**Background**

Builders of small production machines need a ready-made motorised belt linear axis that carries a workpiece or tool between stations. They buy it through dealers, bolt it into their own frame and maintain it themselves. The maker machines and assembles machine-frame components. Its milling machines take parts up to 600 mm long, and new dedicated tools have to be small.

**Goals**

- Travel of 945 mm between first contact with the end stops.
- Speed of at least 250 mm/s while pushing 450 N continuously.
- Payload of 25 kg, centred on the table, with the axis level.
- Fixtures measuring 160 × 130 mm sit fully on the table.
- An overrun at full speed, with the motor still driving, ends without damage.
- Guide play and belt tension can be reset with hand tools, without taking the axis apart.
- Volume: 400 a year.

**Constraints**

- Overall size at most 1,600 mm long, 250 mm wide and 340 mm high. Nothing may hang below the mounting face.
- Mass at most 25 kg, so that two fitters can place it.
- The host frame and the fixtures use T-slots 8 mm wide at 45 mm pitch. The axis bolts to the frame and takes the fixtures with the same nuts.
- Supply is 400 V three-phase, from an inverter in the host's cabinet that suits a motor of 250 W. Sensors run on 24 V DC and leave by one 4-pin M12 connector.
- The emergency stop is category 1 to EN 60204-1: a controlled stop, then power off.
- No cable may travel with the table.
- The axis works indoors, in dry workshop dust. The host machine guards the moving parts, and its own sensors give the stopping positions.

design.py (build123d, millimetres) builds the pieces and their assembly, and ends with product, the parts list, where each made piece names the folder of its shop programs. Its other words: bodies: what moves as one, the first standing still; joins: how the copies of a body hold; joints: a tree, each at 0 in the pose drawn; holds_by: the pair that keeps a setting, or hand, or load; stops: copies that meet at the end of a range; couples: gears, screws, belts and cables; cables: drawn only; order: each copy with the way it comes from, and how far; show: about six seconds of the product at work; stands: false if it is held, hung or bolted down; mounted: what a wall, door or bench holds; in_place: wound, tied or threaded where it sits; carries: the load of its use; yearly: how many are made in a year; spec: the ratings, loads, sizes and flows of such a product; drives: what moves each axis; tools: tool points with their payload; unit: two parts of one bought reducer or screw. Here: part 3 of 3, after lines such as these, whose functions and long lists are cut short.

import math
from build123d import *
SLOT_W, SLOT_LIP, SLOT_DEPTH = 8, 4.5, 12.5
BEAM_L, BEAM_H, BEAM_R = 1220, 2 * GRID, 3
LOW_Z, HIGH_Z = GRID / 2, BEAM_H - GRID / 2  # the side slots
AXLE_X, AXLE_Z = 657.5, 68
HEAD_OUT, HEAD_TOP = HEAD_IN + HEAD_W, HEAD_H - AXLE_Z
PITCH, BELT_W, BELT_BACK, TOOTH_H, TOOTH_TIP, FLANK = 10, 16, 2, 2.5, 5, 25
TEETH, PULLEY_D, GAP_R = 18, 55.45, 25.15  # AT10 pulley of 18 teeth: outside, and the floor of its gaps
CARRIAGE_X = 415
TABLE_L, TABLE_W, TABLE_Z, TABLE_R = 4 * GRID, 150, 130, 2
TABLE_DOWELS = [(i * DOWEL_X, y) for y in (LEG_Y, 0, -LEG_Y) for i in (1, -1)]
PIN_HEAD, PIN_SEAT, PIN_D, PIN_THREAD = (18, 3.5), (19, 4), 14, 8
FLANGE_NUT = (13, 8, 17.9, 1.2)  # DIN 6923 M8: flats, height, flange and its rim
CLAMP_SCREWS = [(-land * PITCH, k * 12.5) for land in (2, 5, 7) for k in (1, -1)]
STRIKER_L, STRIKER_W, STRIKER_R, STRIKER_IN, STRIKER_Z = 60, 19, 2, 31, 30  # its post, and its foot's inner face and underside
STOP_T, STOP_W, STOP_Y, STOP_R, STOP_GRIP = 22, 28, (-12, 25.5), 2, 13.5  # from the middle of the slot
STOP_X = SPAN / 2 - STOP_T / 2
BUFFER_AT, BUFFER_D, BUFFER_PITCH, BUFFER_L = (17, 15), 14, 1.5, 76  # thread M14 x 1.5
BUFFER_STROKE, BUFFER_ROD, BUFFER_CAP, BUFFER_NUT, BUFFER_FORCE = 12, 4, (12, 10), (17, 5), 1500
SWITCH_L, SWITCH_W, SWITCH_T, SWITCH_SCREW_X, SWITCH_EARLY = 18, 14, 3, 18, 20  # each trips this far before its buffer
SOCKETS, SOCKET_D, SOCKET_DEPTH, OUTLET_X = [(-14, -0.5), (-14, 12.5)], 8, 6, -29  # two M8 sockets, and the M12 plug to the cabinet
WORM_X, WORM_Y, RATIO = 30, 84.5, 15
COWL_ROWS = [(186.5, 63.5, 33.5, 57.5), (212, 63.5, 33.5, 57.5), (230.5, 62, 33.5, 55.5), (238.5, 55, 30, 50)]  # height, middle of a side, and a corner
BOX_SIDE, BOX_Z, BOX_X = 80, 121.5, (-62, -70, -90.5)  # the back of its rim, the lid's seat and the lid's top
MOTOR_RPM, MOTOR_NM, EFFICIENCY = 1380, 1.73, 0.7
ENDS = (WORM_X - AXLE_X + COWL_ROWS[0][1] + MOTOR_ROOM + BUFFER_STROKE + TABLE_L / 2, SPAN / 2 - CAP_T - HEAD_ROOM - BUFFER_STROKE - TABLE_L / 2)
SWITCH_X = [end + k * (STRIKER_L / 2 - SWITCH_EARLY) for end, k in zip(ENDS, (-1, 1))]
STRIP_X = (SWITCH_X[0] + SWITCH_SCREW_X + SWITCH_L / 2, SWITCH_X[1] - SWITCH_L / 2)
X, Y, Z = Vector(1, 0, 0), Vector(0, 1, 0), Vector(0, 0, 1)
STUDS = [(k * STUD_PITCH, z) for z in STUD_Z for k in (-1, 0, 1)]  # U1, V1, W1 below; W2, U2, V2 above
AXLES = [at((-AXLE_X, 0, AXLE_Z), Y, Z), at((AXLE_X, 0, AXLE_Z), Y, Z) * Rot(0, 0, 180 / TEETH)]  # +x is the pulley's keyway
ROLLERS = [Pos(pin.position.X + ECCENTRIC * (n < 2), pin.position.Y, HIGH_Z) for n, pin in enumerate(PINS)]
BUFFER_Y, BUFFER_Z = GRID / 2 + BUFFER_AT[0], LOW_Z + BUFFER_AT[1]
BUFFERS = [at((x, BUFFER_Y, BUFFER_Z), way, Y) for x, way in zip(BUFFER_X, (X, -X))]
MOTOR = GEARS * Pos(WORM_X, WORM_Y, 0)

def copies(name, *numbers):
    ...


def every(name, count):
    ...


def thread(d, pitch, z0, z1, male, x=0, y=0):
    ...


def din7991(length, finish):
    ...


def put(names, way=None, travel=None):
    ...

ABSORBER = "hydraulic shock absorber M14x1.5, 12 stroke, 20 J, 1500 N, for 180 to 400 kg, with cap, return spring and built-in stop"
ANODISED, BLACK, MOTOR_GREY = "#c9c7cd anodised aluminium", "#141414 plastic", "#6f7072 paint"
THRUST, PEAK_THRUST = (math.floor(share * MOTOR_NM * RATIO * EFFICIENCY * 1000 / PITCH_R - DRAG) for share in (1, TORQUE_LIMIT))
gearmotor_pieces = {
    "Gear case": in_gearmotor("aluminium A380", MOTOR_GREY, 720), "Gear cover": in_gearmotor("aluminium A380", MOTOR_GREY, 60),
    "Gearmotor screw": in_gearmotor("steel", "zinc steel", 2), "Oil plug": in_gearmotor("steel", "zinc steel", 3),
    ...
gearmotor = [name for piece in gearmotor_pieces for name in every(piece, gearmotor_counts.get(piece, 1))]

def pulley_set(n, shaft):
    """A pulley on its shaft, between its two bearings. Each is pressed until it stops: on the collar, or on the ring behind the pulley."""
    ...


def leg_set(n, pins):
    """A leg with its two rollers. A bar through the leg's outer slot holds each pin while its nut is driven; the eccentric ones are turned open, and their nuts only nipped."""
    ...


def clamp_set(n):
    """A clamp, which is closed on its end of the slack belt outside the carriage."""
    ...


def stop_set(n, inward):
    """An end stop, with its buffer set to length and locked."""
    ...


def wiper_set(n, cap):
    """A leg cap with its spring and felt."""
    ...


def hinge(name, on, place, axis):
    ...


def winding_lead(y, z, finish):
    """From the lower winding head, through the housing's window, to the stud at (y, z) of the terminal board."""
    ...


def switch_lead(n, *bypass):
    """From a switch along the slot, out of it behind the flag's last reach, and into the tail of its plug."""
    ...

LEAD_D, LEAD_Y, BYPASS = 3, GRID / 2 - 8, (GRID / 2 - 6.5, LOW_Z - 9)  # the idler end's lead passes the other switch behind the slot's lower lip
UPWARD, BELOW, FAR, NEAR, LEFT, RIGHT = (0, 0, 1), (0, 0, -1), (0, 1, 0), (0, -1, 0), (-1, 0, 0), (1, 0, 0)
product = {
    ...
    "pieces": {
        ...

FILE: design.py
        "Roller inner ring": {"bought": "track roller bearing LFR5201-12, 12 x 35 x 15.9", "material": "bearing steel 100Cr6", "finish": "steel", "grams": 17},
        "Pulley key": {"bought": "parallel key DIN 6885-3 8x5x18", "material": "steel C45", "finish": "steel"},
        "Drive key": {"bought": "parallel key DIN 6885 5x5x25", "material": "steel C45", "finish": "steel"},
        "Plate screw": din7991(20, "#77777d zinc steel"),
        "Leg screw": din7991(35, "zinc steel"),
        "Anchor screw": din7991(25, "zinc steel"),
        "Head slot nut": {"bought": "T-slot nut M8 for slot 8", "material": "steel", "finish": "zinc steel", "threads": thread(8, 1.25, -SLOT_LIP, -11, False)},
        "Slot nut": {"bought": "T-slot nut M6 for slot 8", "material": "steel", "finish": "zinc steel", "threads": thread(6, 1, -1, -11, False)},
        "Switch nut": {"bought": "T-slot nut M4 for slot 8", "material": "steel", "finish": "zinc steel", "threads": thread(4, 0.7, -1, -11, False)},
        "Head dowel": {"bought": "ISO2338 8x50"},
        "Table dowel": {"bought": "ISO2338 6x12"},
        # All screws on the pulleys, the connecting shaft and the carriage's underside take a medium thread lock.
        "Set screw": {"bought": "ISO4026 M6x10"},
        "Flange screw": {"bought": "ISO7380 M4x8"},
        "Flag screw": {"bought": "ISO7380 M4x8"},
        "Cover screw": {"bought": "ISO7380 M4x12"},
        "Cap screw": {"bought": "ISO10642 M6x16", "finish": "zinc steel"},
        "Clamp screw": {"bought": "ISO10642 M4x12"},
        "Switch screw": {"bought": "ISO10642 M4x12"},
        "Striker screw": {"bought": "ISO4762 M8x50"},
        "Retaining screw": {"bought": "ISO4762 M6x20"},
        "Adapter screw": {"bought": "ISO4762 M6x20"},
        "Slot screw": {"bought": "ISO4762 M6x25"},
        # The ear screws hold one clamp hard on the anchor; the tension screws draw the other against the belt, to 900 N. A key reaches them from the carriage's ends.
        "Ear screw": {"bought": "ISO4762 M5x25"},
        "Tension screw": {"bought": "socket cap screw M5x50, class 12.9, with locking patch DIN 267-28", "material": "steel", "finish": "blackened steel", "threads": thread(5, 0.8, -25, -50, True)},
        "Case bolt": {"bought": "ISO4762 M6x65"},
        # The pin nuts are tightened to 12 N m, not to the table value of M8: the pins' heads bear on a narrow seat in the legs.
        "Pin nut": {"bought": "serrated hexagon flange nut DIN 6923 M8", "material": "steel", "finish": "zinc steel", "threads": thread(PIN_THREAD, 1.25, 0, FLANGE_NUT[1], False)},
        "Retaining washer": {"bought": "shaft end washer for M6, 6.4 x 22 x 4", "material": "steel", "finish": "zinc steel"},
        "Buffer": {"bought": ABSORBER, "material": "steel", "finish": "blackened steel", "grams": 60, "threads": thread(BUFFER_D, BUFFER_PITCH, 0, -BUFFER_L, True)},
        "Buffer plunger": {"bought": ABSORBER, "material": "steel", "finish": "steel", "grams": 8},
        "Buffer nut": {"bought": "thin lock nut M14x1.5, 17 across flats", "material": "steel", "finish": "zinc steel", "threads": thread(BUFFER_D, BUFFER_PITCH, 0, BUFFER_NUT[1], False)},
        "Limit switch": {"bought": "inductive limit switch for slot 8, drop-in, 24 V PNP normally closed, range 2.5 mm, with lead", "material": "PBT-GF30", "finish": "#d9731a plastic", "grams": 8},
        "Switch plug": {"bought": "angled M8 plug, 3-pin A-coded, moulded onto the lead", "material": "PA6", "finish": BLACK, "grams": 5, "threads": thread(SOCKET_D, 1, 0, 0.5 - SOCKET_DEPTH, True)},
        "Junction box": {"bought": "sensor junction box, two M8 sockets 3-pin, M12 plug 4-pin A-coded, 24 V 2 A", "material": "PBT-GF30", "finish": BLACK, "grams": 30,
                         "threads": [t for x, y in SOCKETS for t in thread(SOCKET_D, 1, STOP_GRIP, STOP_GRIP - SOCKET_DEPTH, False, x, y)]},
        **gearmotor_pieces,
    },
    "bodies": {
        "frame": ["Beam-1"],
        "carriage": [name for piece, count in {
            "Carriage top": 1, "Top cap": 2, "Leg screw": 4, "Anchor screw": 4, "Carriage leg": 2, "Roller cover": 2, "Cover screw": 4, "Eccentric pin": 2, "Roller pin": 2, "Roller spacer": 4,
            "Roller inner ring": 4, "Pin nut": 4, "Leg cap left": 2, "Leg cap right": 2, "Cap screw": 4, "Felt wiper": 4, "Wiper spring": 4, "Belt anchor": 1,
            "Toothed plate": 2, "Backing block": 2, "Clamp screw": 2 * len(CLAMP_SCREWS), "Ear screw": 2, "Tension screw": 2, "Table dowel": 6, "Striker": 1, "Striker screw": 2,
            "Switch flag": 1, "Flag screw": 2}.items() for name in every(piece, count)],
        "drive pulley": ["Pulley-1", "Drive shaft-1", "Pulley key-1", "Set screw-1", *every("Pulley flange", 2), *every("Flange screw", 6), "Spacer ring-1", *every("Bearing inner ring", 2),
                         "Connecting shaft-1", *every("Drive key", 2), "Retaining washer-1", "Retaining screw-1", "Output sleeve-1", "Worm wheel-1", *every("Output bearing inner", 2)],
        "idler pulley": ["Pulley-2", "Idler shaft-1", "Pulley key-2", "Set screw-2", *copies("Pulley flange", 3, 4), *copies("Flange screw", *range(7, 13)), "Spacer ring-2", *copies("Bearing inner ring", 3, 4)],
        "motor rotor": ["Worm shaft-1", "Cage rotor-1", "Fan-1", "Worm bearing inner-1", "Front bearing inner-1", "Rear bearing inner-1", "Shaft circlip-1"],
        **{f"roller {n}": [f"Roller-{n}"] for n in range(1, 5)},
        **{f"plunger {n}": [f"Buffer plunger-{n}"] for n in (1, 2)},
    },
    "joins": [
        *[[f"Rod carrier-{n}", "Beam-1", "press"] for n in (1, 2)],
        *[[f"Guide rod-{n}", f"Rod carrier-{n}", "press"] for n in (1, 2)],
        *[[f"Head cap-{n}", f"Top spacer-{n}", "press"] for n in (1, 2)],
        *[[f"Top cap-{n}", "Carriage top-1", "press"] for n in (1, 2)],
        *[[name, "Carriage top-1", "press"] for name in every("Table dowel", len(TABLE_DOWELS))],
        *[[f"Bearing inner ring-{n}", "Drive shaft-1" if n < 3 else "Idler shaft-1", "press"] for n in range(1, 5)],
        ["Cover strip-1", "Beam-1", "snap"],
    ],
    "joints": [
        {"name": "travel", "type": "slide", "on": "frame", "moves": "carriage", "at": [CARRIAGE_X, 0, HIGH_Z], "axis": [1, 0, 0], "range": [end - CARRIAGE_X for end in ENDS]},
        hinge("drive pulley", "frame", AXLES[0], Y),
        hinge("idler pulley", "frame", AXLES[1], Y),
        hinge("motor rotor", "frame", MOTOR, Z),
        *[hinge(f"roller {n}", "carriage", place, Z) for n, place in enumerate(ROLLERS, 1)],
        *[{"name": f"plunger {n}", "type": "slide", "on": "frame", "moves": f"plunger {n}", "at": list(place.position), "axis": list(-place.z_axis.direction), "range": [0, BUFFER_STROKE],
           "holds_by": "load"} for n, place in enumerate(BUFFERS, 1)],
    ],
    "stops": [
        *[{"joint": "travel", "at": end - CARRIAGE_X, "between": ["Striker-1", f"Buffer plunger-{n}"]} for n, end in enumerate(ENDS, 1)],
        *[{"joint": f"plunger {n}", "at": BUFFER_STROKE, "between": [f"Buffer plunger-{n}", f"Buffer-{n}"]} for n in (1, 2)],
    ],
    "couples": [
        # The power runs from the motor through worm, pulley and belt to the carriage; the couples list it from the carriage back
        {"follows": "drive pulley", "drive": "travel", "ratio": 360 / (TEETH * PITCH), "between": ["Pulley-1", "Toothed plate-2"], "belt": "Belt-1"},
        {"follows": "idler pulley", "drive": "travel", "ratio": 360 / (TEETH * PITCH), "between": ["Pulley-2", "Toothed plate-1"], "belt": "Belt-1"},
        {"follows": "motor rotor", "drive": "drive pulley", "ratio": RATIO, "between": ["Worm shaft-1", "Worm wheel-1"], "unit": True},
        *[{"follows": f"roller {n}", "drive": "travel", "between": [f"Roller-{n}", f"Guide rod-{(n + 1) // 2}"], "friction": True} for n in range(1, 5)],
    ],
    # The axis lies level: nothing holds a hanging load. Belt and carriage run in the open, and the host machine guards them.
    "drives": [{"joint": "travel", "by": ["Stator core-1", "Cage rotor-1"], "rated": THRUST, "peak": PEAK_THRUST, "speed": MOTOR_RPM / RATIO / 60 * TEETH * PITCH, "brake": False}],
    "tools": [{"on": "Carriage top-1", "at": [CARRIAGE_X, 0, TABLE_Z], "payload_kg": 25}],

    # Motor rail: 400 V three-phase, 0.8 A at rated torque, which is also the limit, from the inverter in the cabinet, which is fused at 6 A and watches the
    #   motor's heating. The installer puts an M20 gland in place of the entry plug, and a shielded 4 x 1.5 mm2 cable through it to the studs U1, V1,
    #   W1 and the earth stud. Six leads of 0.5 mm2 join the studs to the winding, in star.
    # Sensor rail: 24 V DC, 30 mA, fused at 0.5 A, from the cabinet to pins 1 and 3 of the junction box's M12 plug. Each limit switch's 3 x 0.14 mm2 lead
    #   is plugged into one of the box's M8 sockets; their normally closed outputs return on pins 2 and 4 to the inverter's two direction-enable inputs. The
    #   flag passes them without touching, and the inverter then stops the carriage in 16 mm, at 3 m/s2.
    # Stop: category 1. The cabinet's emergency stop drops a safety relay, whose instant contact starts that same ramp (0.1 s, 16 mm), and whose delayed
    #   contacts open the inverter's two torque-off inputs 0.3 s later. When the mains fail, the inverter runs the ramp on the motor's own energy.
    # The fan turns with the motor shaft. There is no brake and no encoder.
    "cables": [
        *[winding_lead(y, z, colour) for (y, z), colour in zip(STUDS, ("black plastic", "brown plastic", "grey plastic") * 2)],
        switch_lead(0),
        switch_lead(1, (STRIP_X[0] + 30, LEAD_Y, LOW_Z), (STRIP_X[0], *BYPASS), (SWITCH_X[0] - SWITCH_L / 2, *BYPASS)),
    ],
    "order": [
        put("Beam-1"),
        # The carriers slide in loose; rolling the rods in spreads them.
        put(every("Rod carrier", 2), RIGHT, BEAM_L),
        put("Guide rod-1", FAR, 15), put("Guide rod-2", NEAR, 15),
        put("Switch nut-1", LEFT, 170), put("Slot nut-3", LEFT, 100), put("Slot nut-1", LEFT, 40), put(copies("Head slot nut", 1, 2, 5, 6), LEFT, 25),
        put("Switch nut-2", RIGHT, 110), put("Slot nut-2", RIGHT, 40), put(copies("Head slot nut", 3, 4, 7, 8), RIGHT, 25),
        # The carriage is built on its back, on the table's dowels, and rolled on over the rods' ends. A bar then turns each eccentric pin until the play is gone,
        # and holds it while its nut is tightened from below. Both stay within reach on the finished axis.
        leg_set(1, "Eccentric pin"), leg_set(2, "Roller pin"),
        {"group": "carriage", "steps": [
            put("Carriage top-1"), put(every("Table dowel", 6), BELOW, 10), put("@leg 1", BELOW, 10), put("@leg 2", BELOW, 10), put("Belt anchor-1", BELOW, 10),
            put([*every("Leg screw", 4), *every("Anchor screw", 4)], UPWARD, 40), put("Top cap-1", FAR, 10), put("Top cap-2", NEAR, 10)]},
        put("@carriage", RIGHT, 290),
        put(["Head plate right-1", "Head plate left-2"], FAR, 20),
        put(copies("Plate screw", 1, 2, 6, 7), FAR, 25),
        put(every("Bottom spacer", 2), NEAR, 50), put(every("End spacer", 2), NEAR, 50), put(every("Top spacer", 2), NEAR, 50),
        put(copies("Plate screw", 3, 4, 5, 8, 9, 10), FAR, 25),
        put(every("Head dowel", 4), NEAR, 55),
        pulley_set(1, "Drive shaft-1"), put("@pulley set 1", NEAR, 60),
        pulley_set(2, "Idler shaft-1"), put("@pulley set 2", NEAR, 60),
        {"put": ["Belt-1"], "in_place": "threaded"},
        put(["Head plate left-1", "Head plate right-2"], NEAR, 20),
        put(copies("Plate screw", *range(11, 21)), NEAR, 25),
        put("Head cap-1", RIGHT, 10), put("Head cap-2", LEFT, 10),
        clamp_set(1), put("@clamp 1", RIGHT, 100), put(every("Ear screw", 2), RIGHT, 85),
        clamp_set(2), put("@clamp 2", LEFT, 80), put(every("Tension screw", 2), LEFT, 85),
        put(every("Limit switch", 2), FAR, 15), put(every("Switch screw", 2), FAR, 15), put("Cover strip-1", FAR, 10),
        put(every("Roller cover", 2), LEFT, 190), put(every("Cover screw", 4), BELOW, 45),
        {"group": "striker", "steps": [put("Striker-1"), put("Switch flag-1", BELOW, 10), put(every("Flag screw", 2), BELOW, 10)]},
        put("@striker", BELOW, 35), put(every("Striker screw", 2), BELOW, 70),
        wiper_set(1, "Leg cap left-1"), put("@wiper 1", RIGHT, 15), wiper_set(2, "Leg cap right-1"), put("@wiper 2", LEFT, 15),
        wiper_set(3, "Leg cap left-2"), put("@wiper 3", LEFT, 15), wiper_set(4, "Leg cap right-2"), put("@wiper 4", RIGHT, 15),
        put(copies("Cap screw", 1, 4), RIGHT, 20), put(copies("Cap screw", 2, 3), LEFT, 20),
        stop_set(1, RIGHT), put("@stop 1", FAR, 30), stop_set(2, LEFT), put("@stop 2", FAR, 30),
        put("Junction box-1", FAR, 25), put(every("Slot screw", 3), FAR, 30), put(every("Switch plug", 2), FAR, 12),
        put("Adapter-1", FAR, 10), put(every("Adapter screw", 4), FAR, 35),
        {"group": "coupling", "steps": [put("Connecting shaft-1"), put(every("Drive key", 2), BELOW, 10)]},
        put("@coupling", FAR, 65),
        put(gearmotor, FAR, 65),
        put(every("Case bolt", 3), FAR, 70), put("Retaining washer-1", FAR, 10), put("Retaining screw-1", FAR, 20),
    ],
    "show": [{"move": {"travel": -850}, "seconds": 3.2}, {"move": {"travel": -400}, "seconds": 1.7}, {"move": {"travel": 0}, "seconds": 1.5}],
    "carries": [{"on": ["Carriage top-1"], "newtons": 250}],
    "stands": False,
    "mounted": ["Beam-1"],
    "spec": {
        "grams": 20000,
        "size": [2 * AXLE_X + HEAD_OUT - WORM_X - BOX_X[2], None, AXLE_Z + COWL_ROWS[-1][0]],
        "volts": 400,
        "loads": [{"on": "End stop-2", "newtons": BUFFER_FORCE, "way": list(RIGHT), "at": [STOP_X - STOP_T / 2, BUFFER_Y, BUFFER_Z]},
                  {"on": "Striker-1", "newtons": BUFFER_FORCE, "way": list(LEFT), "at": [CARRIAGE_X + STRIKER_L / 2, BUFFER_Y, BUFFER_Z]}],
        "watts": 250,
        "work": [{"drive": "travel", "by": "motor", "out": "travel", "travel": ENDS[1] - ENDS[0], "newtons": 450, "rated": THRUST}],
    },
}
